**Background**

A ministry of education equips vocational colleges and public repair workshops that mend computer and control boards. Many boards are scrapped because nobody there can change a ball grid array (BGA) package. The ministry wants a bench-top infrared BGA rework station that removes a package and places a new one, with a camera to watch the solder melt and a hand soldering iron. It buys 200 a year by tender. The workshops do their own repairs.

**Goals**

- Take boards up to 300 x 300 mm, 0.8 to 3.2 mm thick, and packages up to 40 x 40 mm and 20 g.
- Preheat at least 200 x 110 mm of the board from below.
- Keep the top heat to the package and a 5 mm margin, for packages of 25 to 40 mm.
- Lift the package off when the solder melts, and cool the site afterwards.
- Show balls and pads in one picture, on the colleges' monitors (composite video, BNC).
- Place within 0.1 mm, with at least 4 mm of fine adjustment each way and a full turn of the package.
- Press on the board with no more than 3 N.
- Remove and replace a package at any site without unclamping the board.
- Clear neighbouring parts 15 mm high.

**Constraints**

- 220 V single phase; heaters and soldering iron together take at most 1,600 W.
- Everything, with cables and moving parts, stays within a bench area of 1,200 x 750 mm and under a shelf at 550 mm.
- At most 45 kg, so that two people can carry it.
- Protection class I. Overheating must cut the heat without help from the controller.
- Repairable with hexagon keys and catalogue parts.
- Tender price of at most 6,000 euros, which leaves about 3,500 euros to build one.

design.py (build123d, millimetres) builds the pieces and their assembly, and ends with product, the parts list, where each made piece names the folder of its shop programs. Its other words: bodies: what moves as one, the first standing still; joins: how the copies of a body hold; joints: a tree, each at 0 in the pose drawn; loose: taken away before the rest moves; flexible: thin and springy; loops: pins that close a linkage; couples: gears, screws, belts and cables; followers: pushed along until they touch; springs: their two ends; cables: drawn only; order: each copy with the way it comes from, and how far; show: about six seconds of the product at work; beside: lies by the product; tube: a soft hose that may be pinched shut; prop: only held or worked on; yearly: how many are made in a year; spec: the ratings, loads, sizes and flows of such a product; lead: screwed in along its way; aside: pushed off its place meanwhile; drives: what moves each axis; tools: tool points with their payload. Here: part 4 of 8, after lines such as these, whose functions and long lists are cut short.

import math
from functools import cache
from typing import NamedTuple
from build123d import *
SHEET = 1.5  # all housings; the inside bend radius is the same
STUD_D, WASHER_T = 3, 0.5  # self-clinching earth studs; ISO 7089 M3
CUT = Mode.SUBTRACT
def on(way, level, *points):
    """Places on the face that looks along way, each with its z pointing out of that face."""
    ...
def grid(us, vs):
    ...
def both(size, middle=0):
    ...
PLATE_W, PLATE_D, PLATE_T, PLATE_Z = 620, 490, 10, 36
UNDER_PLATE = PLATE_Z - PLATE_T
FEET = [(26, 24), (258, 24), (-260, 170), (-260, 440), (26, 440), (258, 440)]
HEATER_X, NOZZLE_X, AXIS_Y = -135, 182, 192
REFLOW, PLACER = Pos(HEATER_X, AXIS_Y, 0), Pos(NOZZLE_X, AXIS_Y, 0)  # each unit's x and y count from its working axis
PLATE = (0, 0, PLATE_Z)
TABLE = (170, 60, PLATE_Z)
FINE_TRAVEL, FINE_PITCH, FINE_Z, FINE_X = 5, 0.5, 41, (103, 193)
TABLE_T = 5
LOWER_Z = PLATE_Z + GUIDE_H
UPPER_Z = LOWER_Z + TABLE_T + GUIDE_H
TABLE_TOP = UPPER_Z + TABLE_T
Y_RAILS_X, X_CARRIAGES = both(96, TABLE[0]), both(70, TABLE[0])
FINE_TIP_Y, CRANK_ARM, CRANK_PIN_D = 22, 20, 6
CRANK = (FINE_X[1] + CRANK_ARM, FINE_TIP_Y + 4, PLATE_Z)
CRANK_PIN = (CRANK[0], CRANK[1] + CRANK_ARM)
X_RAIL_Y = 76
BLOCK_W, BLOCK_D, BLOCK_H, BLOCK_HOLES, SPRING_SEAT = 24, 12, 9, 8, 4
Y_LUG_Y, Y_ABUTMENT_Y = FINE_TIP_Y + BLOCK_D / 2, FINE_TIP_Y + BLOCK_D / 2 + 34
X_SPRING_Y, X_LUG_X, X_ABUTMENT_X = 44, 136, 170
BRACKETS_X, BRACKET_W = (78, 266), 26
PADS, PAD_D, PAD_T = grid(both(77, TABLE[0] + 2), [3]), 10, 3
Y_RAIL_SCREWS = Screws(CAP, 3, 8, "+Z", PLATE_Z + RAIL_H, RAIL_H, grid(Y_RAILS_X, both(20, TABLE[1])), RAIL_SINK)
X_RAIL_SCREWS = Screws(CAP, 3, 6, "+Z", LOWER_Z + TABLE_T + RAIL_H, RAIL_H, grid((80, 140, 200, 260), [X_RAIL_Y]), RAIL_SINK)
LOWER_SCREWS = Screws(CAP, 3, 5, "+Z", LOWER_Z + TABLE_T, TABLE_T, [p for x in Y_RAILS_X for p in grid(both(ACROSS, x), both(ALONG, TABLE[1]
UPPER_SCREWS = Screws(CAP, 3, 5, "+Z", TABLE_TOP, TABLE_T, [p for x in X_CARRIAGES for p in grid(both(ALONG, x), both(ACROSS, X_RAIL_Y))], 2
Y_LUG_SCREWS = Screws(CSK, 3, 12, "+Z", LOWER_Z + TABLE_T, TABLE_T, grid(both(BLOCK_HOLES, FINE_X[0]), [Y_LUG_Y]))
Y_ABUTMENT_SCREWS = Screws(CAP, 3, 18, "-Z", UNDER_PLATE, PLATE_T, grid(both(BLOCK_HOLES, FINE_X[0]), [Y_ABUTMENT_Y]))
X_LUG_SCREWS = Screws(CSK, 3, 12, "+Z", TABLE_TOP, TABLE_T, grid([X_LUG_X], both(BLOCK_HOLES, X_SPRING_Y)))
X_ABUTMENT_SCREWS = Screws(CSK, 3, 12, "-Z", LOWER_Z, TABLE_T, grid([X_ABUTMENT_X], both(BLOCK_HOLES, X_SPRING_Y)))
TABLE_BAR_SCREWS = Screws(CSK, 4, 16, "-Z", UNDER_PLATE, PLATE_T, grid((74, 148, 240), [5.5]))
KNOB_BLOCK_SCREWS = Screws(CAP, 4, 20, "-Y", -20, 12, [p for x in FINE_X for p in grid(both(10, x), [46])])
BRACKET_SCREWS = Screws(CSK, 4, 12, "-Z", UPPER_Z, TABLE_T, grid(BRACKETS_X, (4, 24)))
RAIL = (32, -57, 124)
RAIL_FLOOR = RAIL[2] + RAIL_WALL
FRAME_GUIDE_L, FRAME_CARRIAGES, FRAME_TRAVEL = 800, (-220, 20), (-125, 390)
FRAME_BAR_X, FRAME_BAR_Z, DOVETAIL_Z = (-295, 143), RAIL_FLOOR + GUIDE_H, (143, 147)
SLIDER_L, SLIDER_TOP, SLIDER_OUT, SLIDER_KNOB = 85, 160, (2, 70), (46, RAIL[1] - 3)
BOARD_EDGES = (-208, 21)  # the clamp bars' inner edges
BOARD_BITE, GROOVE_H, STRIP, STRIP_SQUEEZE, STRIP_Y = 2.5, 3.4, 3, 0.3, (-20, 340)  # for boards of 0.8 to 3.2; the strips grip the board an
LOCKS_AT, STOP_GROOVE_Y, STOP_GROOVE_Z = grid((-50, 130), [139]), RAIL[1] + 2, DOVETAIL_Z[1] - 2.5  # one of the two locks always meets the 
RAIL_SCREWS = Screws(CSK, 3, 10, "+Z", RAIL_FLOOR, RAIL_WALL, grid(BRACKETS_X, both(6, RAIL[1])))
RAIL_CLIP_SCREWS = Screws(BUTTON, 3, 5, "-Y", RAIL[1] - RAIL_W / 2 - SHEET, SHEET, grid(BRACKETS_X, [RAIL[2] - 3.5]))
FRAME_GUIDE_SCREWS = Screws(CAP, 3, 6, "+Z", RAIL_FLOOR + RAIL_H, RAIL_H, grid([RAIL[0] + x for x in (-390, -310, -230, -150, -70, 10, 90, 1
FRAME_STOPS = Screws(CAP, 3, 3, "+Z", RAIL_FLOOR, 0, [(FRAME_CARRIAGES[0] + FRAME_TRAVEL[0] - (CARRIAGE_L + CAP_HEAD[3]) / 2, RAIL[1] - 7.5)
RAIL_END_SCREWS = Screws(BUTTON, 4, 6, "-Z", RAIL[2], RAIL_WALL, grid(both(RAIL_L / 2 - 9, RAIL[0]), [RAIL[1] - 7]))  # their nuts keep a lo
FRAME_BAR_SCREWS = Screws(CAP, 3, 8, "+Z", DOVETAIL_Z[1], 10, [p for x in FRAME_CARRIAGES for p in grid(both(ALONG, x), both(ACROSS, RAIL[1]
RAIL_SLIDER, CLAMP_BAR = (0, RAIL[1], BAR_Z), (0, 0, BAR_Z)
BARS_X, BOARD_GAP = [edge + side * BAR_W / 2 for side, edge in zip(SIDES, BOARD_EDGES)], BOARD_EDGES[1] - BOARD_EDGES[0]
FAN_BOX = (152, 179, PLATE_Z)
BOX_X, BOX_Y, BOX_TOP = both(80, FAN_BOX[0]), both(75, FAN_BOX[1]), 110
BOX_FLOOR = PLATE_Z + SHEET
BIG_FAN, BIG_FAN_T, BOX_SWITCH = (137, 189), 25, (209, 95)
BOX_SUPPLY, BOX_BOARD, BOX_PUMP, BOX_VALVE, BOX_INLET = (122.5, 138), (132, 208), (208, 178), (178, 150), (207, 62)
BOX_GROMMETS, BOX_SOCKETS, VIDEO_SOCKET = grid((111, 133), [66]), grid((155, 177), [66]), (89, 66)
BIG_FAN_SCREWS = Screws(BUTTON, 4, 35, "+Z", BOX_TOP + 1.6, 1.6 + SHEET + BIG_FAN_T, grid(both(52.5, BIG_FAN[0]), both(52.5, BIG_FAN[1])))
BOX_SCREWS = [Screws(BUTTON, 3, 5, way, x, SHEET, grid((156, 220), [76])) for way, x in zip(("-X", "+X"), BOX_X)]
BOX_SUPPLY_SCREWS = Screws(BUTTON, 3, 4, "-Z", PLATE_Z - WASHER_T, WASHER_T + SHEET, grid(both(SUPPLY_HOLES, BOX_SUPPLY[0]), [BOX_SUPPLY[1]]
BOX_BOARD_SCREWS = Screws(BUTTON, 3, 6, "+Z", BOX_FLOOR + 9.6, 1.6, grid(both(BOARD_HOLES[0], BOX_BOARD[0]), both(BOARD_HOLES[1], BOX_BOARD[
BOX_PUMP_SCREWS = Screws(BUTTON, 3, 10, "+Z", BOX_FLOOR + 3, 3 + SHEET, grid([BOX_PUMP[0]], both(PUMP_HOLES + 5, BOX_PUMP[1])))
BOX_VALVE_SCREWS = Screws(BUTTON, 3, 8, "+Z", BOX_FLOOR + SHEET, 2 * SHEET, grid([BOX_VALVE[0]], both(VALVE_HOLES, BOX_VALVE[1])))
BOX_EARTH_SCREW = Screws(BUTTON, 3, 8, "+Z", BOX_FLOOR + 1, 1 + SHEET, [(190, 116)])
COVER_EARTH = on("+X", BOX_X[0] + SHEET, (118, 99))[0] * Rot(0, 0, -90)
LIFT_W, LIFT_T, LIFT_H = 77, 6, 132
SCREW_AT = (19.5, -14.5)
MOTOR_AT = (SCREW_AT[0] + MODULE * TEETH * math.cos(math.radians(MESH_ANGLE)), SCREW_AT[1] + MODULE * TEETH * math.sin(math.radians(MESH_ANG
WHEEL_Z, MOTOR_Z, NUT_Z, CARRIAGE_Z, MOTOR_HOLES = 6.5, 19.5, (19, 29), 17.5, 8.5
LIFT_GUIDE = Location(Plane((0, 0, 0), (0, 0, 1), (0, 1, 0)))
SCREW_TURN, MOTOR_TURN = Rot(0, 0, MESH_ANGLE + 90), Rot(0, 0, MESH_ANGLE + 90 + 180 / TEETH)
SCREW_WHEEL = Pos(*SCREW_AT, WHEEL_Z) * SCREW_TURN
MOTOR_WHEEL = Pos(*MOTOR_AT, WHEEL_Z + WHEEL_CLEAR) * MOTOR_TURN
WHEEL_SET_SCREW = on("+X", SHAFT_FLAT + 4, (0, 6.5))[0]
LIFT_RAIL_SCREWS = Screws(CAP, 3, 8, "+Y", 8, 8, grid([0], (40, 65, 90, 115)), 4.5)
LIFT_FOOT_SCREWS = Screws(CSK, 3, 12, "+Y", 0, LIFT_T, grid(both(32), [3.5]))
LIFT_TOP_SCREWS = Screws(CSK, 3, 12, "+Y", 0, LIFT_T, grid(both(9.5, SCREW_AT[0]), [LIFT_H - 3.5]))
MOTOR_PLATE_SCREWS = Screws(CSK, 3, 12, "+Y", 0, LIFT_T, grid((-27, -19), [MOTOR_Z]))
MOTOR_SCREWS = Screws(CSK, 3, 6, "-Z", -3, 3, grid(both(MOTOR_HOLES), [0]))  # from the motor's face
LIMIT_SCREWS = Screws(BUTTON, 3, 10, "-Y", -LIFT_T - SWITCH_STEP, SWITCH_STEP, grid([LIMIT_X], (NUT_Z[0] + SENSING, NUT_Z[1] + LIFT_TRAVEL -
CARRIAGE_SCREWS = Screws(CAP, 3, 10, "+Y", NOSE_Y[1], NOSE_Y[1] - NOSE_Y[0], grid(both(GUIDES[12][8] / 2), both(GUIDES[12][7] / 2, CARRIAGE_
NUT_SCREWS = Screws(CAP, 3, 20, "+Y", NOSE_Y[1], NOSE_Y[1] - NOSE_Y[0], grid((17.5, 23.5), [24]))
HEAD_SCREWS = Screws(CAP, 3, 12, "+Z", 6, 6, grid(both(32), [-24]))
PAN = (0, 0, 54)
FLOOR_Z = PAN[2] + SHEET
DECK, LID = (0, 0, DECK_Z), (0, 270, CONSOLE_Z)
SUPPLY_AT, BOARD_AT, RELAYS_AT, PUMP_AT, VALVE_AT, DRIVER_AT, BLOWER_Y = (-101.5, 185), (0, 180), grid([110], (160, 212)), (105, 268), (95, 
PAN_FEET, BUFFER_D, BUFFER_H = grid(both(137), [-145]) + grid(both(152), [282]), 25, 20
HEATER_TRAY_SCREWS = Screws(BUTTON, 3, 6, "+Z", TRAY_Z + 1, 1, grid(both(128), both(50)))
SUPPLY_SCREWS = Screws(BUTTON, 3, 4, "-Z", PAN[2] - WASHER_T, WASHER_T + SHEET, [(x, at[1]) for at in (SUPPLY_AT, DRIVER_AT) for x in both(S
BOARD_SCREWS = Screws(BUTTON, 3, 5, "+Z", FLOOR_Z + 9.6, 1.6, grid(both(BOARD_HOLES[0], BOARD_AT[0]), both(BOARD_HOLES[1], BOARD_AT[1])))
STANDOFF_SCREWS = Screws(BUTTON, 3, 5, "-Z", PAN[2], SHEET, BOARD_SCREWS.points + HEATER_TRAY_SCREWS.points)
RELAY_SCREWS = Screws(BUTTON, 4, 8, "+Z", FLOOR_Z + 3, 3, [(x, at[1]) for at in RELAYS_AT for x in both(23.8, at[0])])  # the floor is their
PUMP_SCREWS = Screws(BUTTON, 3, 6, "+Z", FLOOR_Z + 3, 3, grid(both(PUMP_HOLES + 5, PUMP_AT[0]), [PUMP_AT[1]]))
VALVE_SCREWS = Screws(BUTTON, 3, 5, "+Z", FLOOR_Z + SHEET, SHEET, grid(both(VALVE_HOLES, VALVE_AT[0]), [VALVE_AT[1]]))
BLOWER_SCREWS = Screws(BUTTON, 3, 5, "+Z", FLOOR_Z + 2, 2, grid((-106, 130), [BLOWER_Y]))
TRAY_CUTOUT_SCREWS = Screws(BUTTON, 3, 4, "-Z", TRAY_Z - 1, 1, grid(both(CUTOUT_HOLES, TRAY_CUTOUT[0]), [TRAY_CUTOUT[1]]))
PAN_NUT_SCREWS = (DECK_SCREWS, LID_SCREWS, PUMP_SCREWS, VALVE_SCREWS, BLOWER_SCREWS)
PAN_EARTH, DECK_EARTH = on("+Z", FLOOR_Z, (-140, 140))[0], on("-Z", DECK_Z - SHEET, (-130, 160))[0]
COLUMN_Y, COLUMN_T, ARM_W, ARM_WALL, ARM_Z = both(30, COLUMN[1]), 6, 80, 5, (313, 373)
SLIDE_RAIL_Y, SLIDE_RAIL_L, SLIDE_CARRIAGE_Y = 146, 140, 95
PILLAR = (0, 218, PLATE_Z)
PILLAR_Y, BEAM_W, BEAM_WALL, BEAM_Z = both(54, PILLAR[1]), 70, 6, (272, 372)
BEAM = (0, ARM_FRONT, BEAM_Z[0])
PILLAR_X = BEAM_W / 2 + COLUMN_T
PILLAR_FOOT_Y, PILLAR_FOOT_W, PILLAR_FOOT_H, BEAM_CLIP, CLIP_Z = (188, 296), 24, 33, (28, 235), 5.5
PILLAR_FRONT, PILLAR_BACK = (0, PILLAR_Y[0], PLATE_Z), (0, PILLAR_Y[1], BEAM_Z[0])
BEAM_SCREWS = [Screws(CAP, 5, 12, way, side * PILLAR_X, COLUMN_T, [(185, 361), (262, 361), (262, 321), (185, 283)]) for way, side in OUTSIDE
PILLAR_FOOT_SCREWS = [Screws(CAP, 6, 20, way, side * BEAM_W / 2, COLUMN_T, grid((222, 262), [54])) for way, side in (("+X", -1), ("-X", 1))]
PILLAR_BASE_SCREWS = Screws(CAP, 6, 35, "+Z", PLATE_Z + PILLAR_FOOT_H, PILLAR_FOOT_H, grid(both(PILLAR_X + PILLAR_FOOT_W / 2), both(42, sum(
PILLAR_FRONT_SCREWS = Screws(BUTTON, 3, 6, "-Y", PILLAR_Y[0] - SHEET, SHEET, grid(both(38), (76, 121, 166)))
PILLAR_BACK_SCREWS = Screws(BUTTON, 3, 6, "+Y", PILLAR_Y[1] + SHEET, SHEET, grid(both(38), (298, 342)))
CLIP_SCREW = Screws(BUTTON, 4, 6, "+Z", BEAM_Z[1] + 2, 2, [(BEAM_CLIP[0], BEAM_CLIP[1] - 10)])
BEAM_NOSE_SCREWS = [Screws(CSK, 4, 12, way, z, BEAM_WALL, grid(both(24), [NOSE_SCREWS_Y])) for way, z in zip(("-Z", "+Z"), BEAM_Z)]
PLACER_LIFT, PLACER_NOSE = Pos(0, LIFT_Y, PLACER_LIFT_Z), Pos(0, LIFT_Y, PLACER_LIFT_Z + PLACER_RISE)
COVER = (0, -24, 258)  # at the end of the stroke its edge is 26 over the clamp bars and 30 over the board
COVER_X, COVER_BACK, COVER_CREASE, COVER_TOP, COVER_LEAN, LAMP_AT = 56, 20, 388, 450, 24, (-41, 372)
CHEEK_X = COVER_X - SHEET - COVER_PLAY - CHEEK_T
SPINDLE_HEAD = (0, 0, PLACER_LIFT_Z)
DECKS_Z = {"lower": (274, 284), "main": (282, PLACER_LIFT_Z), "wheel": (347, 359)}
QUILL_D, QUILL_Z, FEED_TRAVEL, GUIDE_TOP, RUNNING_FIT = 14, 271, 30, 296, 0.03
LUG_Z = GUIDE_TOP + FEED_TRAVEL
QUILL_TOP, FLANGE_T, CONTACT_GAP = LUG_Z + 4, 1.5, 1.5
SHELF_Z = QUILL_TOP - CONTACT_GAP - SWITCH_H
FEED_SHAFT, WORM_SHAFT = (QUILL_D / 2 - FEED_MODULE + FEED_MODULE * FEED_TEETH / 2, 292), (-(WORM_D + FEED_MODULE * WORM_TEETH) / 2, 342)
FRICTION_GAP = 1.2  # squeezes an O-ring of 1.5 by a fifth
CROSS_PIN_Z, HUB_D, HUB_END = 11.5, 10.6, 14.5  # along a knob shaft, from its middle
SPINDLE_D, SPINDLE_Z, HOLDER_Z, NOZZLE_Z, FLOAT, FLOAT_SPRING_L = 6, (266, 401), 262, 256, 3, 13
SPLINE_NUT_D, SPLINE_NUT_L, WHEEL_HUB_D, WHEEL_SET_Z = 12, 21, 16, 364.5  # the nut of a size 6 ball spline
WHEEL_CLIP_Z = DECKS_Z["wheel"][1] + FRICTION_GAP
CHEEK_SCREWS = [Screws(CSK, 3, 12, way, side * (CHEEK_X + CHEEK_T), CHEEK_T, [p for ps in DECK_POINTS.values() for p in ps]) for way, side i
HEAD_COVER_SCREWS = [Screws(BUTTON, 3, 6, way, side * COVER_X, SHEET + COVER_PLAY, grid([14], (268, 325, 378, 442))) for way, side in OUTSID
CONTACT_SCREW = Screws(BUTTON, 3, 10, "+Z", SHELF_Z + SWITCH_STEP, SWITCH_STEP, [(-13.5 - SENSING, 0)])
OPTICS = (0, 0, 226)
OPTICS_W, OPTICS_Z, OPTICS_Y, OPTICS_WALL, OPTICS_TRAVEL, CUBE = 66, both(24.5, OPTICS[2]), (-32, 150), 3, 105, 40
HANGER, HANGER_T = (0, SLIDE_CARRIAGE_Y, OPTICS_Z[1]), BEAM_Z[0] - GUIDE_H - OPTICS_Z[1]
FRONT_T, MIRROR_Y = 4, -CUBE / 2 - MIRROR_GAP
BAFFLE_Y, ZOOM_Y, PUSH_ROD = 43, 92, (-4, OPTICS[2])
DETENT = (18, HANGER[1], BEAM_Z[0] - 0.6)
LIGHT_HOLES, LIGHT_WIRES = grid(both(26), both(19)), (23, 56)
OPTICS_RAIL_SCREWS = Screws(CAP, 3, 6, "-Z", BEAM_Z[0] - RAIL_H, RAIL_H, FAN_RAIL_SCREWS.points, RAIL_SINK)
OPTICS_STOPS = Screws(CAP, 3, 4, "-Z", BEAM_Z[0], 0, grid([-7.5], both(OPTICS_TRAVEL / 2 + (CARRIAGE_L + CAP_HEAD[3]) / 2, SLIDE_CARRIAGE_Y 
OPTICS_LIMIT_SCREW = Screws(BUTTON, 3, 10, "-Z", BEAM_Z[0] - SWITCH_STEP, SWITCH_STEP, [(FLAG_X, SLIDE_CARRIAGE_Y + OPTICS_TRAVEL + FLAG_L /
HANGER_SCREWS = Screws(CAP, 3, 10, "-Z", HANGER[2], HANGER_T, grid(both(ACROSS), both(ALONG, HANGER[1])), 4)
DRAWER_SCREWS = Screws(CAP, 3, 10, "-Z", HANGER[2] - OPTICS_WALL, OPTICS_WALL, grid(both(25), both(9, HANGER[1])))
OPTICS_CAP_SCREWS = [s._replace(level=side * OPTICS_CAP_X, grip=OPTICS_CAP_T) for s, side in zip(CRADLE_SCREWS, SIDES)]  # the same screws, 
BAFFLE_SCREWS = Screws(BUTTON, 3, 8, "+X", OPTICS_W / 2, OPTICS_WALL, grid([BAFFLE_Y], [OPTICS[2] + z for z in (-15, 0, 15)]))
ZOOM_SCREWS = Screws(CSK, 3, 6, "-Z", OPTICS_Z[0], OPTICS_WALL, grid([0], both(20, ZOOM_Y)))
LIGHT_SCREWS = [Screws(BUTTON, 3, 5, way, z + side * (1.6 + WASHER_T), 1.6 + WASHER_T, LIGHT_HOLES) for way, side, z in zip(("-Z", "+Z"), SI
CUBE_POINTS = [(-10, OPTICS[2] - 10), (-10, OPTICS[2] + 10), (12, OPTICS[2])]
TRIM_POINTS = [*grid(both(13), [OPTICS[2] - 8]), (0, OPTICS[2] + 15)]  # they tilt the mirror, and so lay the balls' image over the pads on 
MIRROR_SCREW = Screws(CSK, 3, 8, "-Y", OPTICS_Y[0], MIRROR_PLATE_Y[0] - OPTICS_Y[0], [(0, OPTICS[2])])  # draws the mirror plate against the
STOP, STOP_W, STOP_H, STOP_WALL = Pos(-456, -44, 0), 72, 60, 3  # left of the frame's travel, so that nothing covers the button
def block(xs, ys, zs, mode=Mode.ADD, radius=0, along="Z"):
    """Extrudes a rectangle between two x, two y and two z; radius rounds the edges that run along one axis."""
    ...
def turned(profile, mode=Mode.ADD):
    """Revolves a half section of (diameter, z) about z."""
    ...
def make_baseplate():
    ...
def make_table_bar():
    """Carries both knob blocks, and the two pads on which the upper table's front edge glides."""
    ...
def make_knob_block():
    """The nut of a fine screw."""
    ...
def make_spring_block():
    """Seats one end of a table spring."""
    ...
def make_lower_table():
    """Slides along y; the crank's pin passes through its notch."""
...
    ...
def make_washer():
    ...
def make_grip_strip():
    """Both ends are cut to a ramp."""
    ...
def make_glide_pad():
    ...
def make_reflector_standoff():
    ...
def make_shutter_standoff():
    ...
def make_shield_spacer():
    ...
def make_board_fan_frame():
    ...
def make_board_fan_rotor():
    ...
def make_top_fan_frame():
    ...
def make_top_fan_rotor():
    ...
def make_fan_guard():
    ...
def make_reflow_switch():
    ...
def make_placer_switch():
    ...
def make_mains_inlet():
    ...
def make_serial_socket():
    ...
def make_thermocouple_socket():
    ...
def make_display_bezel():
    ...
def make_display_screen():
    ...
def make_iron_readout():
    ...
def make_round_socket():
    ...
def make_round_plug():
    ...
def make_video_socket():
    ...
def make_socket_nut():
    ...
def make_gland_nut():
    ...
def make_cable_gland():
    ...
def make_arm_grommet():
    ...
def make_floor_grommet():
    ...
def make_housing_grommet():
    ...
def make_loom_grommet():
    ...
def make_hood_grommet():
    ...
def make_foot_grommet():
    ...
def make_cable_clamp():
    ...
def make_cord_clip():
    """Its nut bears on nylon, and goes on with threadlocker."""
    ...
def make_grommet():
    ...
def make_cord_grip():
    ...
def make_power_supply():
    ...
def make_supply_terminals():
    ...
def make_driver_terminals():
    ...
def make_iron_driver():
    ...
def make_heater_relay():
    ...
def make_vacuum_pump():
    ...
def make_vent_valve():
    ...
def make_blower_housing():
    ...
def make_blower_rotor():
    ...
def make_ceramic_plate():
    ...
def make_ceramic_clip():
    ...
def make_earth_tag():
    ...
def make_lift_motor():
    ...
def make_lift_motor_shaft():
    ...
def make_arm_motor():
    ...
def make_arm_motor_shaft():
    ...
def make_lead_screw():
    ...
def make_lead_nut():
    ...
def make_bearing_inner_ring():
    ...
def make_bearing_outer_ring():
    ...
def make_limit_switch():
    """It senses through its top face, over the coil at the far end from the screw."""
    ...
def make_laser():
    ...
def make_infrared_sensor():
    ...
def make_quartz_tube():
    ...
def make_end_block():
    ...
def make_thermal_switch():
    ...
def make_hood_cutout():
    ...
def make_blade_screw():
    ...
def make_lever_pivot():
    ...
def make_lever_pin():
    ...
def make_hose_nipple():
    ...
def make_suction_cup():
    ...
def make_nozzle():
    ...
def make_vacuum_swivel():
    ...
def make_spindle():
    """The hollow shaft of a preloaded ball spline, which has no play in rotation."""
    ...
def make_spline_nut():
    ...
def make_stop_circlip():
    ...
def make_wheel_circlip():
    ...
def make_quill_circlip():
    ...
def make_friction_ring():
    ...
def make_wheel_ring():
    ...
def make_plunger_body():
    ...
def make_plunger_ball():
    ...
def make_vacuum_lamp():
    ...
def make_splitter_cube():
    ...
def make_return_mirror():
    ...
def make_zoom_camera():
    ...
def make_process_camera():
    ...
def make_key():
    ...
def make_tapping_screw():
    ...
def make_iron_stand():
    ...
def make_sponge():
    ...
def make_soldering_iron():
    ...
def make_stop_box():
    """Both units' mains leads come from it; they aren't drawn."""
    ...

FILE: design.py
def make_stop_button():
    with BuildPart() as piece:
        turned([(0, -24), (21.6, -24), (21.6, -10), (22.8, -STOP_WALL), (22.1, -STOP_WALL), (22.1, 0), (30, 0), (30, 10), (40, 14), (40, 26), (36, 30), (0, 30)])
    return piece.part


def make_main_board():
    with BuildPart() as piece:
        block((BOARD_EDGES[0] - BOARD_BITE, BOARD_EDGES[1] + BOARD_BITE), (0, 295), (0, 1.6))
        for x, y, size in ((HEATER_X, AXIS_Y, 35), (-150, 70, 28), (-80, 150, 22), (-190, 40, 14), (-100, 50, 16)):
            block(both(size / 2, x), both(size / 2, y), (1.6, 3.6))
    return piece.part


def make_board_slots():
    with BuildPart() as piece:
        for x in (-200, -182, -164):
            block(both(4, x), (100, 196), (1.6, 15))
        block((-204, -160), (100, 102), (1.6, 2.4))
    return piece.part


def make_board_socket():
    with BuildPart() as piece:
        block((-48, 12), (66, 124), (1.6, 12))
        block((-38, 2), (76, 114), (8, 12), CUT)
    return piece.part


def make_board_header():
    with BuildPart() as piece:
        block((-132, -68), (14, 23), (1.6, 13))
        block((-130, -70), (16, 21), (4, 13), CUT)
    return piece.part


def port(xs):
    with BuildPart() as piece:
        block(xs, (268, 286), (1.6, 26))
        block((xs[0] + 5, xs[1] - 5), (268, 274), (15, 21), CUT)
    return piece.part


def make_board_game_port():
    return port((-171, -133))


def make_board_printer_port():
    return port((-116, -63))


def make_board_capacitor():
    return ring(0, 8, 14)


def fitted(screws, frame=Location()):
    return [frame * seat * screw(*screws[:3]) for seat in screws.seats()]


if __name__ == "__main__":
    made = {
        "Baseplate": make_baseplate(), "Foot": make_foot(), "Short rail": make_short_rail(), "Short carriage": make_short_carriage(),
        "Table bar": make_table_bar(), "Glide pad": make_glide_pad(), "Knob block": make_knob_block(), "Spring block": make_spring_block(),
        "Dowel pin": make_dowel_pin(), "Table spring": make_table_spring(), "Bell crank": make_bell_crank(), "Crank pin": make_crank_pin(),
        "Crank screw": make_crank_screw(), "Fine screw": make_fine_screw(), "Stop circlip": make_stop_circlip(), "Lower table": make_lower_table(),
        "Table rail": make_table_rail(), "Table carriage": make_table_carriage(), "Upper table": make_upper_table(),
        "Rail bracket": make_rail_bracket(), "Rail clip": make_rail_clip(), "Front rail": make_front_rail(), "Nut M4": make_nut_m4(),
        "Frame rail": make_frame_rail(), "Frame carriage": make_frame_carriage(), "Frame bar": make_frame_bar(), "Lock knob": make_lock_knob(),
        "Left slider": make_left_slider(), "Right slider": make_right_slider(), "Set screw M3x8": make_set_screw_m3x8(),
        "Slider knob": make_slider_knob(), "Fan box chassis": make_fan_box_chassis(), "Clinch nut M3": make_clinch_nut_m3(),
        "Board standoff": make_board_standoff(), "Control board": make_control_board(), "Power supply": make_power_supply(),
        "Supply terminals": make_supply_terminals(), "Washer": make_washer(), "Vacuum pump": make_vacuum_pump(), "Vent valve": make_vent_valve(),
        "Mains inlet": make_mains_inlet(), "Grommet": make_grommet(), "Round socket": make_round_socket(), "Video socket": make_video_socket(),
        "Socket nut": make_socket_nut(), "Round plug": make_round_plug(), "Earth tag": make_earth_tag(), "Fan box cover": make_fan_box_cover(),
        "Earth stud": make_earth_stud(), "Nut M3": make_nut_m3(), "Board fan frame": make_board_fan_frame(), "Board fan rotor": make_board_fan_rotor(),
        "Fan guard": make_fan_guard(), "Placer switch": make_placer_switch(), "Placer beam": make_placer_beam(), "Slide rail": make_slide_rail(),
        "Slide carriage": make_slide_carriage(), "Limit switch": make_limit_switch(), "Pillar plate": make_pillar_plate(),
        "Pillar foot": make_pillar_foot(), "Pillar front": make_pillar_front(), "Pillar back": make_pillar_back(), "Cable clamp": make_cable_clamp(),
        "Lift plate": make_lift_plate(), "Lift rail": make_lift_rail(), "Lift carriage": make_lift_carriage(), "Lead screw": make_lead_screw(),
        "Lead nut": make_lead_nut(), "Nut bracket": make_nut_bracket(), "Drive wheel": make_drive_wheel(), "Set screw M3x4": make_set_screw_m3x4(),
        "Bearing inner ring": make_bearing_inner_ring(), "Bearing outer ring": make_bearing_outer_ring(), "Lift top": make_lift_top(),
        "Lift foot": make_lift_foot(), "Motor plate": make_motor_plate(), "Lift motor": make_lift_motor(), "Lift motor shaft": make_lift_motor_shaft(),
        "Beam nose": make_beam_nose(), "Main deck": make_main_deck(), "Left cheek": make_left_cheek(), "Lower deck": make_lower_deck(),
        "Quill": make_quill(), "Quill lug": make_quill_lug(), "Quill circlip": make_quill_circlip(), "Spindle": make_spindle(),
        "Nozzle holder": make_nozzle_holder(), "Float spring": make_float_spring(), "Spindle collar": make_spindle_collar(),
        "Wheel deck": make_wheel_deck(), "Worm wheel": make_worm_wheel(), "Wheel ring": make_wheel_ring(), "Wheel circlip": make_wheel_circlip(),
        "Spline nut": make_spline_nut(), "Vacuum swivel": make_vacuum_swivel(), "Nozzle": make_nozzle(), "Knob shaft": make_knob_shaft(),
        "Feed pinion": make_feed_pinion(), "Cross pin": make_cross_pin(), "Friction ring": make_friction_ring(), "Worm": make_worm(),
        "Right cheek": make_right_cheek(), "Placer cover": make_placer_cover(), "Vacuum lamp": make_vacuum_lamp(), "Spindle knob": make_spindle_knob(),
        "Drawer hanger": make_drawer_hanger(), "Plunger body": make_plunger_body(), "Plunger ball": make_plunger_ball(),
        "Optics tube": make_optics_tube(), "Housing grommet": make_housing_grommet(), "Baffle": make_baffle(), "Zoom camera": make_zoom_camera(),
        "Prism cradle": make_prism_cradle(), "Optics cap": make_optics_cap(), "Mirror plate": make_mirror_plate(),
        "Return mirror": make_return_mirror(), "Trim screw": make_trim_screw(), "Mirror screw": make_mirror_screw(),
        "Splitter cube": make_splitter_cube(), "Cube screw": make_cube_screw(), "Push rod": make_push_rod(), "Light board": make_light_board(),
        "Base pan": make_base_pan(), "Clinch nut M4": make_clinch_nut_m4(), "Base foot": make_base_foot(), "Nut M6": make_nut_m6(),
        "Iron driver": make_iron_driver(), "Driver terminals": make_driver_terminals(), "Board pillar": make_board_pillar(),
        "Tray standoff": make_tray_standoff(), "Heater relay": make_heater_relay(), "Blower housing": make_blower_housing(),
        "Blower rotor": make_blower_rotor(), "Heater tray": make_heater_tray(), "Ceramic plate": make_ceramic_plate(),
        "Ceramic clip": make_ceramic_clip(), "Thermal switch": make_thermal_switch(), "Reflow switch": make_reflow_switch(),
        "Serial socket": make_serial_socket(), "Thermocouple socket": make_thermocouple_socket(), "Column tie": make_column_tie(),
        "Fan housing": make_fan_housing(), "Loom grommet": make_loom_grommet(), "Reflow arm": make_reflow_arm(), "Arm grommet": make_arm_grommet(),
        "Cable gland": make_cable_gland(), "Column plate": make_column_plate(), "Column cleat": make_column_cleat(), "Column foot": make_column_foot(),
        "Column cover": make_column_cover(), "Housing floor": make_housing_floor(), "Floor grommet": make_floor_grommet(),
        "Rack rest": make_rack_rest(), "Fan tray": make_fan_tray(), "Top fan frame": make_top_fan_frame(), "Top fan rotor": make_top_fan_rotor(),
        "Catch plate": make_catch_plate(), "Fan rack": make_fan_rack(), "Tray spine": make_tray_spine(), "Laser": make_laser(),
        "Fan motor bracket": make_fan_motor_bracket(), "Arm motor": make_arm_motor(), "Arm motor shaft": make_arm_motor_shaft(),
        "Sensor bracket": make_sensor_bracket(), "Infrared sensor": make_infrared_sensor(), "Base deck": make_base_deck(),
        "Heater grid": make_heater_grid(), "Grid frame": make_grid_frame(), "Display panel": make_display_panel(),
        "Display bezel": make_display_bezel(), "Display screen": make_display_screen(), "Iron readout": make_iron_readout(),
        "Console lid": make_console_lid(), "Arm nose": make_arm_nose(), "Hood": make_hood(), "Flush stud": make_flush_stud(),
        "Hood cutout": make_hood_cutout(), "Heat break": make_heat_break(), "Tube block": make_tube_block(), "Tube bush": make_tube_bush(),
        "Removal tube": make_removal_tube(), "Tube collar": make_tube_collar(), "Hose nipple": make_hose_nipple(), "Tube spring": make_tube_spring(),
        "Tube cap": make_tube_cap(), "Reflector": make_reflector(), "Shield spacer": make_shield_spacer(), "Heat shield": make_heat_shield(),
        "End block": make_end_block(), "Quartz tube": make_quartz_tube(), "Reflector standoff": make_reflector_standoff(),
        "Shutter plate": make_shutter_plate(), "Shutter standoff": make_shutter_standoff(), "Lever pivot": make_lever_pivot(),
        "Blade lever": make_blade_lever(), "Lever pin": make_lever_pin(), "Front blade": make_front_blade(), "Plain blade": make_plain_blade(),
        "Blade screw": make_blade_screw(), "Side blade": make_side_blade(), "Aperture knob": make_aperture_knob(), "Suction cup": make_suction_cup(),
        "Hood grommet": make_hood_grommet(), "Foot grommet": make_foot_grommet(), "Head cover": make_head_cover(), "Gland nut": make_gland_nut(),
        "Clip stud": make_clip_stud(), "Cord clip": make_cord_clip(),
        "Rod post": make_rod_post(), "Post head": make_post_head(), "Rear rod": make_rear_rod(), "Set screw M4x5": make_set_screw_m4x5(),
        "Clamp bar": make_clamp_bar(), "Grip strip": make_grip_strip(), "Package tray": make_package_tray(), "Main board": make_main_board(),
        "Board slots": make_board_slots(), "Board socket": make_board_socket(), "Board header": make_board_header(),
        "Board game port": make_board_game_port(), "Board printer port": make_board_printer_port(), "Board capacitor": make_board_capacitor(),
        "Camera arm": make_camera_arm(), "Camera post": make_camera_post(), "Pan stop": make_pan_stop(), "Camera head": make_camera_head(),
        "Pan knob": make_pan_knob(), "Camera case": make_camera_case(), "Process camera": make_process_camera(), "Camera lug": make_camera_lug(),
        "Camera back": make_camera_back(), "Camera front": make_camera_front(), "Tilt knob": make_tilt_knob(), "Keypad case": make_keypad_case(),
        "Cord grip": make_cord_grip(), "Key board": make_key_board(), "Key": make_key(), "Tapping screw": make_tapping_screw(),
        "Reflow keypad lid": make_reflow_keypad_lid(), "Placer keypad lid": make_placer_keypad_lid(), "Iron stand": make_iron_stand(),
        "Sponge": make_sponge(), "Soldering iron": make_soldering_iron(),
        "Stop box": make_stop_box(), "Stop button": make_stop_button(),
    }
    assembly = Compound(children=[
        Pos(*PLATE) * made["Baseplate"],  # Baseplate-1
        *[at * made["Foot"] for at in on("+Z", UNDER_PLATE, *FEET)],  # Foot
        Pos(Y_RAILS_X[0], TABLE[1], PLATE_Z) * Rot(0, 0, 90) * made["Short rail"],  # Short rail-1
        Pos(Y_RAILS_X[0], TABLE[1], PLATE_Z) * Rot(0, 0, 90) * made["Short carriage"],  # Short carriage-1
        Pos(Y_RAILS_X[1], TABLE[1], PLATE_Z) * Rot(0, 0, 90) * made["Short rail"],  # Short rail-2
        Pos(Y_RAILS_X[1], TABLE[1], PLATE_Z) * Rot(0, 0, 90) * made["Short carriage"],  # Short carriage-2
        *fitted(Y_RAIL_SCREWS),  # Cap screw M3x8
        Pos(*TABLE) * made["Table bar"],  # Table bar-1
        *[at * made["Glide pad"] for at in on("+Z", UPPER_Z - PAD_T, *PADS)],  # Glide pad
        *fitted(TABLE_BAR_SCREWS),  # Countersunk screw M4x16
        *[at * made["Knob block"] for at in [Pos(x, -8, FINE_Z) for x in FINE_X]],  # Knob block
        *fitted(KNOB_BLOCK_SCREWS),  # Cap screw M4x20
        Pos(FINE_X[0], Y_ABUTMENT_Y, PLATE_Z) * Rot(0, 0, 180) * made["Spring block"],  # Spring block-1
        *fitted(Y_ABUTMENT_SCREWS),  # Cap screw M3x18
        on("-Y", Y_ABUTMENT_Y + BLOCK_D / 2, (FINE_X[0], PLATE_Z + 5))[0] * made["Dowel pin"],  # Dowel pin-1
        on("-Y", Y_ABUTMENT_Y - BLOCK_D / 2 + SPRING_SEAT, (FINE_X[0], PLATE_Z + 5))[0] * made["Table spring"],  # Table spring-1
        Pos(FINE_X[0], Y_LUG_Y, LOWER_Z) * Rot(0, 180, 0) * made["Spring block"],  # Spring block-2
        Pos(*CRANK) * made["Bell crank"],  # Bell crank-1
        Pos(*CRANK_PIN, PLATE_Z + 1) * made["Crank pin"],  # Crank pin-1
        Pos(*CRANK) * made["Crank screw"],  # Crank screw-1
        on("-Y", FINE_TIP_Y - 47, (FINE_X[0], FINE_Z))[0] * made["Fine screw"],  # Fine screw-1
        on("-Y", FINE_TIP_Y - 6, (FINE_X[0], FINE_Z))[0] * Rot(0, 0, -90) * made["Stop circlip"],  # Stop circlip-1
        on("-Y", FINE_TIP_Y - 47, (FINE_X[1], FINE_Z))[0] * made["Fine screw"],  # Fine screw-2
        on("-Y", FINE_TIP_Y - 6, (FINE_X[1], FINE_Z))[0] * Rot(0, 0, -90) * made["Stop circlip"],  # Stop circlip-2
        Pos(*TABLE) * made["Lower table"],  # Lower table-1
        Pos(X_ABUTMENT_X, X_SPRING_Y, LOWER_Z + TABLE_T) * Rot(0, 0, 90) * made["Spring block"],  # Spring block-3
        *fitted(X_ABUTMENT_SCREWS),  # Countersunk screw M3x12
        on("-X", X_ABUTMENT_X + BLOCK_D / 2, (X_SPRING_Y, UPPER_Z - 5))[0] * made["Dowel pin"],  # Dowel pin-2
        *fitted(LOWER_SCREWS),  # Cap screw M3x5
        *fitted(Y_LUG_SCREWS),  # Countersunk screw M3x12
        Pos(TABLE[0], X_RAIL_Y, LOWER_Z + TABLE_T) * made["Table rail"],  # Table rail-1
        *[at * made["Table carriage"] for at in on("+Z", LOWER_Z + TABLE_T, *grid(X_CARRIAGES, [X_RAIL_Y]))],  # Table carriage
        *fitted(X_RAIL_SCREWS),  # Cap screw M3x6
        on("-X", X_ABUTMENT_X - BLOCK_D / 2 + SPRING_SEAT, (X_SPRING_Y, UPPER_Z - 5))[0] * made["Table spring"],  # Table spring-2
        Pos(X_LUG_X, X_SPRING_Y, UPPER_Z) * Rot(0, 0, -90) * Rot(0, 180, 0) * made["Spring block"],  # Spring block-4
        Pos(*TABLE) * made["Upper table"],  # Upper table-1
        *[at * made["Rail bracket"] for at in on("+Z", TABLE_TOP, *grid(BRACKETS_X, [0]))],  # Rail bracket
        *[at * made["Rail clip"] for at in RAIL_CLIP_SCREWS.places()],  # Rail clip
        *fitted(RAIL_CLIP_SCREWS),  # Button screw M3x5
        *fitted(BRACKET_SCREWS),  # Countersunk screw M4x12
        *fitted(UPPER_SCREWS),  # Cap screw M3x5
        *fitted(X_LUG_SCREWS),  # Countersunk screw M3x12
        Pos(*RAIL) * made["Front rail"],  # Front rail-1
        *fitted(RAIL_SCREWS),  # Countersunk screw M3x10
        *fitted(RAIL_END_SCREWS),  # Button screw M4x6
        *[at * made["Nut M4"] for at in RAIL_END_SCREWS.nuts(0)],  # Nut M4
        Pos(*RAIL[:2], RAIL_FLOOR) * made["Frame rail"],  # Frame rail-1
        *[at * made["Frame carriage"] for at in on("+Z", RAIL_FLOOR, *grid(FRAME_CARRIAGES, [RAIL[1]]))],  # Frame carriage
        *fitted(FRAME_GUIDE_SCREWS),  # Cap screw M3x6
        *fitted(FRAME_STOPS),  # Cap screw M3x3
        Pos(*RAIL) * made["Frame bar"],  # Frame bar-1
        *fitted(FRAME_BAR_SCREWS),  # Cap screw M3x8
        on("+Y", RAIL[1] + 11.5 + 16, LOCKS_AT[0])[0] * made["Lock knob"],  # Lock knob-1
        on("+Y", RAIL[1] + 11.5 + 16, LOCKS_AT[1])[0] * made["Lock knob"],  # Lock knob-2
        Pos(BOARD_EDGES[0], 0, 0) * Pos(*RAIL_SLIDER) * made["Left slider"],  # Left slider-1
        Pos(BOARD_EDGES[1], 0, 0) * Pos(*RAIL_SLIDER) * made["Right slider"],  # Right slider-1
        Pos(BARS_X[0], STOP_GROOVE_Y, STOP_GROOVE_Z + 8.5) * made["Set screw M3x8"],  # Set screw M3x8-1
        Pos(BARS_X[1], STOP_GROOVE_Y, STOP_GROOVE_Z + 8.5) * made["Set screw M3x8"],  # Set screw M3x8-2
        Pos(BOARD_EDGES[0] - SLIDER_KNOB[0], SLIDER_KNOB[1], DOVETAIL_Z[1] + 14) * made["Slider knob"],  # Slider knob-1
        Pos(BOARD_EDGES[1] + SLIDER_KNOB[0], SLIDER_KNOB[1], DOVETAIL_Z[1] + 14) * made["Slider knob"],  # Slider knob-2
        Pos(*FAN_BOX) * made["Fan box chassis"],  # Fan box chassis-1
        *[at * made["Clinch nut M3"] for at in BOX_SCREWS[0].nuts()],  # Clinch nut M3
        *[at * made["Clinch nut M3"] for at in BOX_SCREWS[1].nuts()],  # Clinch nut M3
        *[at * made["Board standoff"] for at in on("+Z", BOX_FLOOR, *BOX_BOARD_SCREWS.points)],  # Board standoff
        Pos(*BOX_BOARD, BOX_FLOOR + 8) * made["Control board"],  # Control board-1
        *fitted(BOX_BOARD_SCREWS),  # Button screw M3x6
        Pos(*BOX_SUPPLY, BOX_FLOOR) * made["Power supply"],  # Power supply-1
        Pos(*BOX_SUPPLY, BOX_FLOOR) * made["Supply terminals"],  # Supply terminals-1

        *[at * made["Washer"] for at in BOX_SUPPLY_SCREWS.places(WASHER_T)],  # Washer
        *fitted(BOX_SUPPLY_SCREWS),  # Button screw M3x4
        Pos(*BOX_PUMP, BOX_FLOOR) * Rot(0, 0, 90) * made["Vacuum pump"],  # Vacuum pump-1
        *fitted(BOX_PUMP_SCREWS),  # Button screw M3x10
        Pos(*BOX_VALVE, BOX_FLOOR) * Rot(0, 0, 90) * made["Vent valve"],  # Vent valve-1
        *fitted(BOX_VALVE_SCREWS),  # Button screw M3x8
        on("+Y", BOX_Y[1], BOX_INLET)[0] * made["Mains inlet"],  # Mains inlet-1
        *[at * made["Grommet"] for at in on("+Y", BOX_Y[1], *BOX_GROMMETS)],  # Grommet
        *[at * made["Round socket"] for at in on("+Y", BOX_Y[1], *BOX_SOCKETS)],  # Round socket
        on("+Y", BOX_Y[1], VIDEO_SOCKET)[0] * made["Video socket"],  # Video socket-1
        *[at * made["Socket nut"] for at in on("-Y", BOX_Y[1] - SHEET, *BOX_SOCKETS, VIDEO_SOCKET)],  # Socket nut
        *[at * made["Round plug"] for at in on("+Y", BOX_Y[1], *BOX_SOCKETS)],  # Round plug
        Pos(*BOX_EARTH_SCREW.points[0], BOX_FLOOR) * made["Earth tag"],  # Earth tag-1
        *fitted(BOX_EARTH_SCREW),  # Button screw M3x8
        Pos(*FAN_BOX) * made["Fan box cover"],  # Fan box cover-1
        COVER_EARTH * Pos(0, 0, -SHEET) * made["Earth stud"],  # Earth stud-1
        COVER_EARTH * made["Earth tag"],  # Earth tag-2
        COVER_EARTH * Pos(0, 0, 1) * made["Nut M3"],  # Nut M3-1
        Pos(*BIG_FAN, BOX_TOP - SHEET - BIG_FAN_T) * made["Board fan frame"],  # Board fan frame-1
        Pos(*BIG_FAN, BOX_TOP - SHEET - BIG_FAN_T) * made["Board fan rotor"],  # Board fan rotor-1
        Pos(*BIG_FAN, BOX_TOP) * made["Fan guard"],  # Fan guard-1
        *fitted(BIG_FAN_SCREWS),  # Button screw M4x35
        *[at * made["Nut M4"] for at in BIG_FAN_SCREWS.nuts(0)],  # Nut M4
        on("-Y", BOX_Y[0], BOX_SWITCH)[0] * made["Placer switch"],  # Placer switch-1
        *fitted(BOX_SCREWS[0]),  # Button screw M3x5
        *fitted(BOX_SCREWS[1]),  # Button screw M3x5
        PLACER * Pos(*BEAM) * made["Placer beam"],  # Placer beam-1
        PLACER * Pos(0, SLIDE_RAIL_Y, BEAM_Z[0]) * Rot(180, 0, 90) * made["Slide rail"],  # Slide rail-1
        PLACER * Pos(0, SLIDE_CARRIAGE_Y, BEAM_Z[0]) * Rot(180, 0, 90) * made["Slide carriage"],  # Slide carriage-1
        *fitted(OPTICS_RAIL_SCREWS, PLACER),  # Cap screw M3x6
        *fitted(OPTICS_STOPS, PLACER),  # Cap screw M3x4
        PLACER * Pos(*OPTICS_LIMIT_SCREW.points[0], BEAM_Z[0]) * Rot(180, 0, 90) * made["Limit switch"],  # Limit switch-1
        *fitted(OPTICS_LIMIT_SCREW, PLACER),  # Button screw M3x10
        PLACER * Pos(COLUMN_T / 2 - PILLAR_X, 0, 0) * Pos(*PILLAR) * made["Pillar plate"],  # Pillar plate-1
        PLACER * Pos(-PILLAR_X - PILLAR_FOOT_W / 2, sum(PILLAR_FOOT_Y), 0) * Rot(0, 0, 180) * Pos(*PILLAR) * made["Pillar foot"],  # Pillar foot-1
        *fitted(PILLAR_FOOT_SCREWS[0], PLACER),  # Cap screw M6x20
        *fitted(BEAM_SCREWS[0], PLACER),  # Cap screw M5x12
        PLACER * Pos(PILLAR_X - COLUMN_T / 2, 0, 0) * Pos(*PILLAR) * made["Pillar plate"],  # Pillar plate-2
        PLACER * Pos(PILLAR_X + PILLAR_FOOT_W / 2, 0, 0) * Pos(*PILLAR) * made["Pillar foot"],  # Pillar foot-2
        *fitted(PILLAR_FOOT_SCREWS[1], PLACER),  # Cap screw M6x20
        *fitted(BEAM_SCREWS[1], PLACER),  # Cap screw M5x12
        PLACER * Pos(*PILLAR_FRONT) * made["Pillar front"],  # Pillar front-1
        *fitted(PILLAR_FRONT_SCREWS, PLACER),  # Button screw M3x6
        PLACER * Pos(*PILLAR_BACK) * made["Pillar back"],  # Pillar back-1
        *fitted(PILLAR_BACK_SCREWS, PLACER),  # Button screw M3x6
        PLACER * Pos(*BEAM_CLIP, BEAM_Z[1]) * made["Cable clamp"],  # Cable clamp-1
        *fitted(CLIP_SCREW, PLACER),  # Button screw M4x6
        PLACER * PLACER_LIFT * made["Lift plate"],  # Lift plate-1
        PLACER * PLACER_LIFT * Pos(0, 0, 65) * LIFT_GUIDE * made["Lift rail"],  # Lift rail-1
        PLACER * PLACER_NOSE * Pos(0, 0, CARRIAGE_Z) * LIFT_GUIDE * made["Lift carriage"],  # Lift carriage-1
        *fitted(LIFT_RAIL_SCREWS, PLACER * PLACER_LIFT),  # Cap screw M3x8
        *[PLACER * PLACER_LIFT * at * made["Limit switch"] for at in [on("-Y", -LIFT_T, at)[0] * Rot(0, 0, turn) for at, turn in zip(LIMIT_SCREWS.points, (90, -90))]],  # Limit switch
        *fitted(LIMIT_SCREWS, PLACER * PLACER_LIFT),  # Button screw M3x10
        PLACER * PLACER_LIFT * Pos(*SCREW_AT, 0) * SCREW_TURN * made["Lead screw"],  # Lead screw-1
        PLACER * PLACER_NOSE * Pos(*SCREW_AT, NUT_Z[0]) * made["Lead nut"],  # Lead nut-1
        PLACER * PLACER_NOSE * made["Nut bracket"],  # Nut bracket-1
        PLACER * PLACER_LIFT * SCREW_WHEEL * made["Drive wheel"],  # Drive wheel-1
        PLACER * PLACER_LIFT * SCREW_WHEEL * WHEEL_SET_SCREW * made["Set screw M3x4"],  # Set screw M3x4-1
        PLACER * PLACER_LIFT * Pos(*SCREW_AT, 2) * made["Bearing inner ring"],  # Bearing inner ring-1
        PLACER * PLACER_LIFT * Pos(*SCREW_AT, 2) * made["Bearing outer ring"],  # Bearing outer ring-1
        PLACER * PLACER_LIFT * Pos(*SCREW_AT, LIFT_H - 6) * made["Bearing inner ring"],  # Bearing inner ring-2
        PLACER * PLACER_LIFT * Pos(*SCREW_AT, LIFT_H - 6) * made["Bearing outer ring"],  # Bearing outer ring-2
        PLACER * PLACER_LIFT * made["Lift top"],  # Lift top-1
        PLACER * PLACER_LIFT * made["Lift foot"],  # Lift foot-1
        *fitted(LIFT_FOOT_SCREWS, PLACER * PLACER_LIFT),  # Countersunk screw M3x12
        *fitted(LIFT_TOP_SCREWS, PLACER * PLACER_LIFT),  # Countersunk screw M3x12
        PLACER * PLACER_LIFT * made["Motor plate"],  # Motor plate-1
        PLACER * PLACER_LIFT * Pos(*MOTOR_AT, MOTOR_Z) * made["Lift motor"],  # Lift motor-1
        PLACER * PLACER_LIFT * Pos(*MOTOR_AT, MOTOR_Z) * MOTOR_TURN * made["Lift motor shaft"],  # Lift motor shaft-1
        *fitted(MOTOR_SCREWS, PLACER * PLACER_LIFT * Pos(*MOTOR_AT, MOTOR_Z)),  # Countersunk screw M3x6
        PLACER * PLACER_LIFT * MOTOR_WHEEL * made["Drive wheel"],  # Drive wheel-2
        PLACER * PLACER_LIFT * MOTOR_WHEEL * WHEEL_SET_SCREW * made["Set screw M3x4"],  # Set screw M3x4-2
        *fitted(MOTOR_PLATE_SCREWS, PLACER * PLACER_LIFT),  # Countersunk screw M3x12
        PLACER * PLACER_NOSE * made["Beam nose"],  # Beam nose-1
        *fitted(CARRIAGE_SCREWS, PLACER * PLACER_NOSE),  # Cap screw M3x10
        *fitted(NUT_SCREWS, PLACER * PLACER_NOSE),  # Cap screw M3x20
        PLACER * Pos(*SPINDLE_HEAD) * made["Main deck"],  # Main deck-1
        PLACER * Pos(*SPINDLE_HEAD) * made["Left cheek"],  # Left cheek-1
        PLACER * Pos(*SPINDLE_HEAD) * made["Lower deck"],  # Lower deck-1
        PLACER * Pos(0, 0, QUILL_Z) * made["Quill"],  # Quill-1
        PLACER * Pos(0, 0, LUG_Z) * made["Quill lug"],  # Quill lug-1
        PLACER * Pos(*CONTACT_SCREW.points[0], SHELF_Z) * Rot(0, 0, 180) * made["Limit switch"],  # Limit switch-4
        *fitted(CONTACT_SCREW, PLACER),  # Button screw M3x10
        PLACER * Pos(0, 0, QUILL_Z + 2) * made["Quill circlip"],  # Quill circlip-1
        PLACER * Pos(0, 0, SPINDLE_Z[0]) * made["Spindle"],  # Spindle-1
        PLACER * Pos(0, 0, HOLDER_Z) * made["Nozzle holder"],  # Nozzle holder-1
        PLACER * Pos(0, 0, HOLDER_Z + 9) * made["Float spring"],  # Float spring-1
        PLACER * Pos(0, 0, QUILL_TOP) * made["Spindle collar"],  # Spindle collar-1
        PLACER * on("+Y", SPINDLE_D / 2 + 4, (0, QUILL_TOP + 3.75))[0] * made["Set screw M3x4"],  # Set screw M3x4-3
        PLACER * Pos(*SPINDLE_HEAD) * made["Wheel deck"],  # Wheel deck-1
        PLACER * Pos(0, 0, WORM_SHAFT[1]) * made["Worm wheel"],  # Worm wheel-1
        PLACER * Pos(0, 0, WHEEL_CLIP_Z - FRICTION_GAP / 2) * made["Wheel ring"],  # Wheel ring-1
        PLACER * Pos(0, 0, WHEEL_CLIP_Z) * made["Wheel circlip"],  # Wheel circlip-1
        PLACER * Pos(0, 0, DECKS_Z["wheel"][0]) * made["Spline nut"],  # Spline nut-1
        PLACER * on("+Y", SPLINE_NUT_D / 2 - 0.01 + 4, (0, WHEEL_SET_Z))[0] * made["Set screw M3x4"],  # Set screw M3x4-4
        *fitted(CHEEK_SCREWS[0], PLACER),  # Countersunk screw M3x12
        PLACER * Pos(0, 0, SPINDLE_Z[1]) * made["Vacuum swivel"],  # Vacuum swivel-1
        PLACER * Pos(0, 0, HOLDER_Z) * made["Nozzle"],  # Nozzle-1
        PLACER * on("+X", 0, FEED_SHAFT)[0] * made["Knob shaft"],  # Knob shaft-1
        PLACER * on("+X", 0, FEED_SHAFT)[0] * made["Feed pinion"],  # Feed pinion-1
        PLACER * on("+X", 0, FEED_SHAFT)[0] * on("+X", -5, (0, CROSS_PIN_Z))[0] * made["Cross pin"],  # Cross pin-1
        PLACER * on("+X", FRICTION_GAP / 2 - CHEEK_X, FEED_SHAFT)[0] * made["Friction ring"],  # Friction ring-1
        PLACER * on("+X", 0, WORM_SHAFT)[0] * made["Knob shaft"],  # Knob shaft-2
        PLACER * on("+X", 0, WORM_SHAFT)[0] * made["Worm"],  # Worm-1
        PLACER * on("+X", 0, WORM_SHAFT)[0] * on("+X", -5, (0, CROSS_PIN_Z))[0] * made["Cross pin"],  # Cross pin-2
        PLACER * on("+X", FRICTION_GAP / 2 - CHEEK_X, WORM_SHAFT)[0] * made["Friction ring"],  # Friction ring-2
        PLACER * Pos(*SPINDLE_HEAD) * made["Right cheek"],  # Right cheek-1
        *fitted(CHEEK_SCREWS[1], PLACER),  # Countersunk screw M3x12
        *fitted(HEAD_SCREWS, PLACER * PLACER_LIFT),  # Cap screw M3x12
        PLACER * Pos(*COVER) * made["Placer cover"],  # Placer cover-1
        PLACER * on("-Y", COVER[1], LAMP_AT)[0] * made["Vacuum lamp"],  # Vacuum lamp-1
        *fitted(HEAD_COVER_SCREWS[0], PLACER),  # Button screw M3x6
        *fitted(HEAD_COVER_SCREWS[1], PLACER),  # Button screw M3x6
        PLACER * on("+X", COVER_X + 0.5, FEED_SHAFT)[0] * Rot(0, 0, 180) * made["Spindle knob"],  # Spindle knob-1
        PLACER * on("-Y", FEED_SHAFT[0] - 6.48, (COVER_X + 5.5, FEED_SHAFT[1]))[0] * made["Set screw M3x4"],  # Set screw M3x4-5
        PLACER * on("+X", COVER_X + 0.5, WORM_SHAFT)[0] * made["Spindle knob"],  # Spindle knob-2
        PLACER * on("+Y", WORM_SHAFT[0] + 6.48, (COVER_X + 5.5, WORM_SHAFT[1]))[0] * made["Set screw M3x4"],  # Set screw M3x4-6
        *fitted(BEAM_NOSE_SCREWS[0], PLACER),  # Countersunk screw M4x12
        *fitted(BEAM_NOSE_SCREWS[1], PLACER),  # Countersunk screw M4x12
        PLACER * Pos(*HANGER) * made["Drawer hanger"],  # Drawer hanger-1
        PLACER * Pos(*DETENT) * made["Plunger body"],  # Plunger body-1
        PLACER * Pos(*DETENT) * made["Plunger ball"],  # Plunger ball-1
        *fitted(HANGER_SCREWS, PLACER),  # Cap screw M3x10
        PLACER * Pos(*OPTICS) * made["Optics tube"],  # Optics tube-1
        *[PLACER * at * made["Housing grommet"] for at in on("-Z", OPTICS_Z[0], LIGHT_WIRES) + on("+Z", OPTICS_Z[1], LIGHT_WIRES)],  # Housing grommet
        PLACER * Pos(*OPTICS) * made["Baffle"],  # Baffle-1
        *fitted(BAFFLE_SCREWS, PLACER),  # Button screw M3x8
        PLACER * Pos(0, ZOOM_Y, OPTICS[2]) * Rot(0, 0, -90) * made["Zoom camera"],  # Zoom camera-1
        *fitted(ZOOM_SCREWS, PLACER),  # Countersunk screw M3x6
        PLACER * Pos(*OPTICS) * made["Prism cradle"],  # Prism cradle-1
        PLACER * Pos(*OPTICS) * made["Optics cap"],  # Optics cap-1
        PLACER * Pos(*OPTICS) * made["Mirror plate"],  # Mirror plate-1
        PLACER * Pos(0, MIRROR_Y, OPTICS[2]) * made["Return mirror"],  # Return mirror-1
        *[PLACER * at * made["Trim screw"] for at in on("-Y", OPTICS_Y[0], *TRIM_POINTS)],  # Trim screw
        PLACER * MIRROR_SCREW.seats()[0] * made["Mirror screw"],  # Mirror screw-1
        PLACER * Pos(*OPTICS) * made["Splitter cube"],  # Splitter cube-1
        *[PLACER * at * made["Cube screw"] for at in on("+X", CUBE / 2 + 8, *CUBE_POINTS)],  # Cube screw
        *fitted(OPTICS_CAP_SCREWS[0], PLACER),  # Button screw M3x8
        *fitted(OPTICS_CAP_SCREWS[1], PLACER),  # Button screw M3x8
        PLACER * on("+X", OPTICS_W / 2, PUSH_ROD)[0] * made["Push rod"],  # Push rod-1
        PLACER * Pos(0, 0, OPTICS_Z[0]) * Rot(180, 0, 0) * made["Light board"],  # Light board-1
        *[PLACER * at * made["Washer"] for at in LIGHT_SCREWS[0].places(WASHER_T)],  # Washer
        *fitted(LIGHT_SCREWS[0], PLACER),  # Button screw M3x5
        PLACER * Pos(0, 0, OPTICS_Z[1]) * made["Light board"],  # Light board-2
        *[PLACER * at * made["Washer"] for at in LIGHT_SCREWS[1].places(WASHER_T)],  # Washer
        *fitted(LIGHT_SCREWS[1], PLACER),  # Button screw M3x5
        *fitted(DRAWER_SCREWS, PLACER),  # Cap screw M3x10
        *fitted(PILLAR_BASE_SCREWS, PLACER),  # Cap screw M6x35
        REFLOW * Pos(*PAN) * made["Base pan"],  # Base pan-1
        *[REFLOW * at * made["Clinch nut M3"] for at in [at for s in PAN_NUT_SCREWS for at in s.nuts()]],  # Clinch nut M3
        *[REFLOW * at * made["Clinch nut M4"] for at in RELAY_SCREWS.nuts()],  # Clinch nut M4
        *[REFLOW * at * made["Base foot"] for at in on("+Z", PAN[2], *PAN_FEET)],  # Base foot
        *[REFLOW * at * made["Nut M6"] for at in on("+Z", FLOOR_Z, *PAN_FEET)],  # Nut M6
        REFLOW * PAN_EARTH * Pos(0, 0, -SHEET) * made["Earth stud"],  # Earth stud-2
        REFLOW * PAN_EARTH * made["Earth tag"],  # Earth tag-3
        REFLOW * PAN_EARTH * Pos(0, 0, 1) * made["Nut M3"],  # Nut M3-2
        REFLOW * Pos(*SUPPLY_AT, FLOOR_Z) * Rot(0, 0, 180) * made["Power supply"],  # Power supply-2
        REFLOW * Pos(*SUPPLY_AT, FLOOR_Z) * Rot(0, 0, 180) * made["Supply terminals"],  # Supply terminals-2
        REFLOW * Pos(*DRIVER_AT, FLOOR_Z) * Rot(0, 0, 180) * made["Iron driver"],  # Iron driver-1
        REFLOW * Pos(*DRIVER_AT, FLOOR_Z) * Rot(0, 0, 180) * made["Driver terminals"],  # Driver terminals-1
        *[REFLOW * at * made["Washer"] for at in SUPPLY_SCREWS.places(WASHER_T)],  # Washer
        *fitted(SUPPLY_SCREWS, REFLOW),  # Button screw M3x4
        *[REFLOW * at * made["Board pillar"] for at in on("+Z", FLOOR_Z, *BOARD_SCREWS.points)],  # Board pillar
        *[REFLOW * at * made["Tray standoff"] for at in on("+Z", FLOOR_Z, *HEATER_TRAY_SCREWS.points)],  # Tray standoff
        *fitted(STANDOFF_SCREWS, REFLOW),  # Button screw M3x5
        REFLOW * Pos(*BOARD_AT, FLOOR_Z + 8) * made["Control board"],  # Control board-2
        *fitted(BOARD_SCREWS, REFLOW),  # Button screw M3x5
        *[REFLOW * at * made["Heater relay"] for at in on("+Z", FLOOR_Z, *RELAYS_AT)],  # Heater relay
        *fitted(RELAY_SCREWS, REFLOW),  # Button screw M4x8
        REFLOW * Pos(*PUMP_AT, FLOOR_Z) * made["Vacuum pump"],  # Vacuum pump-2
        *fitted(PUMP_SCREWS, REFLOW),  # Button screw M3x6
        REFLOW * Pos(*VALVE_AT, FLOOR_Z) * made["Vent valve"],  # Vent valve-2
        *fitted(VALVE_SCREWS, REFLOW),  # Button screw M3x5
        REFLOW * Pos(0, BLOWER_Y, FLOOR_Z) * made["Blower housing"],  # Blower housing-1
        REFLOW * Pos(0, BLOWER_Y, FLOOR_Z + 24) * Rot(0, 90, 0) * made["Blower rotor"],  # Blower rotor-1
        *fitted(BLOWER_SCREWS, REFLOW),  # Button screw M3x5
        REFLOW * Pos(*DECK) * made["Heater tray"],  # Heater tray-1
        *[REFLOW * at * made["Clinch nut M3"] for at in TRAY_CUTOUT_SCREWS.nuts(1)],  # Clinch nut M3
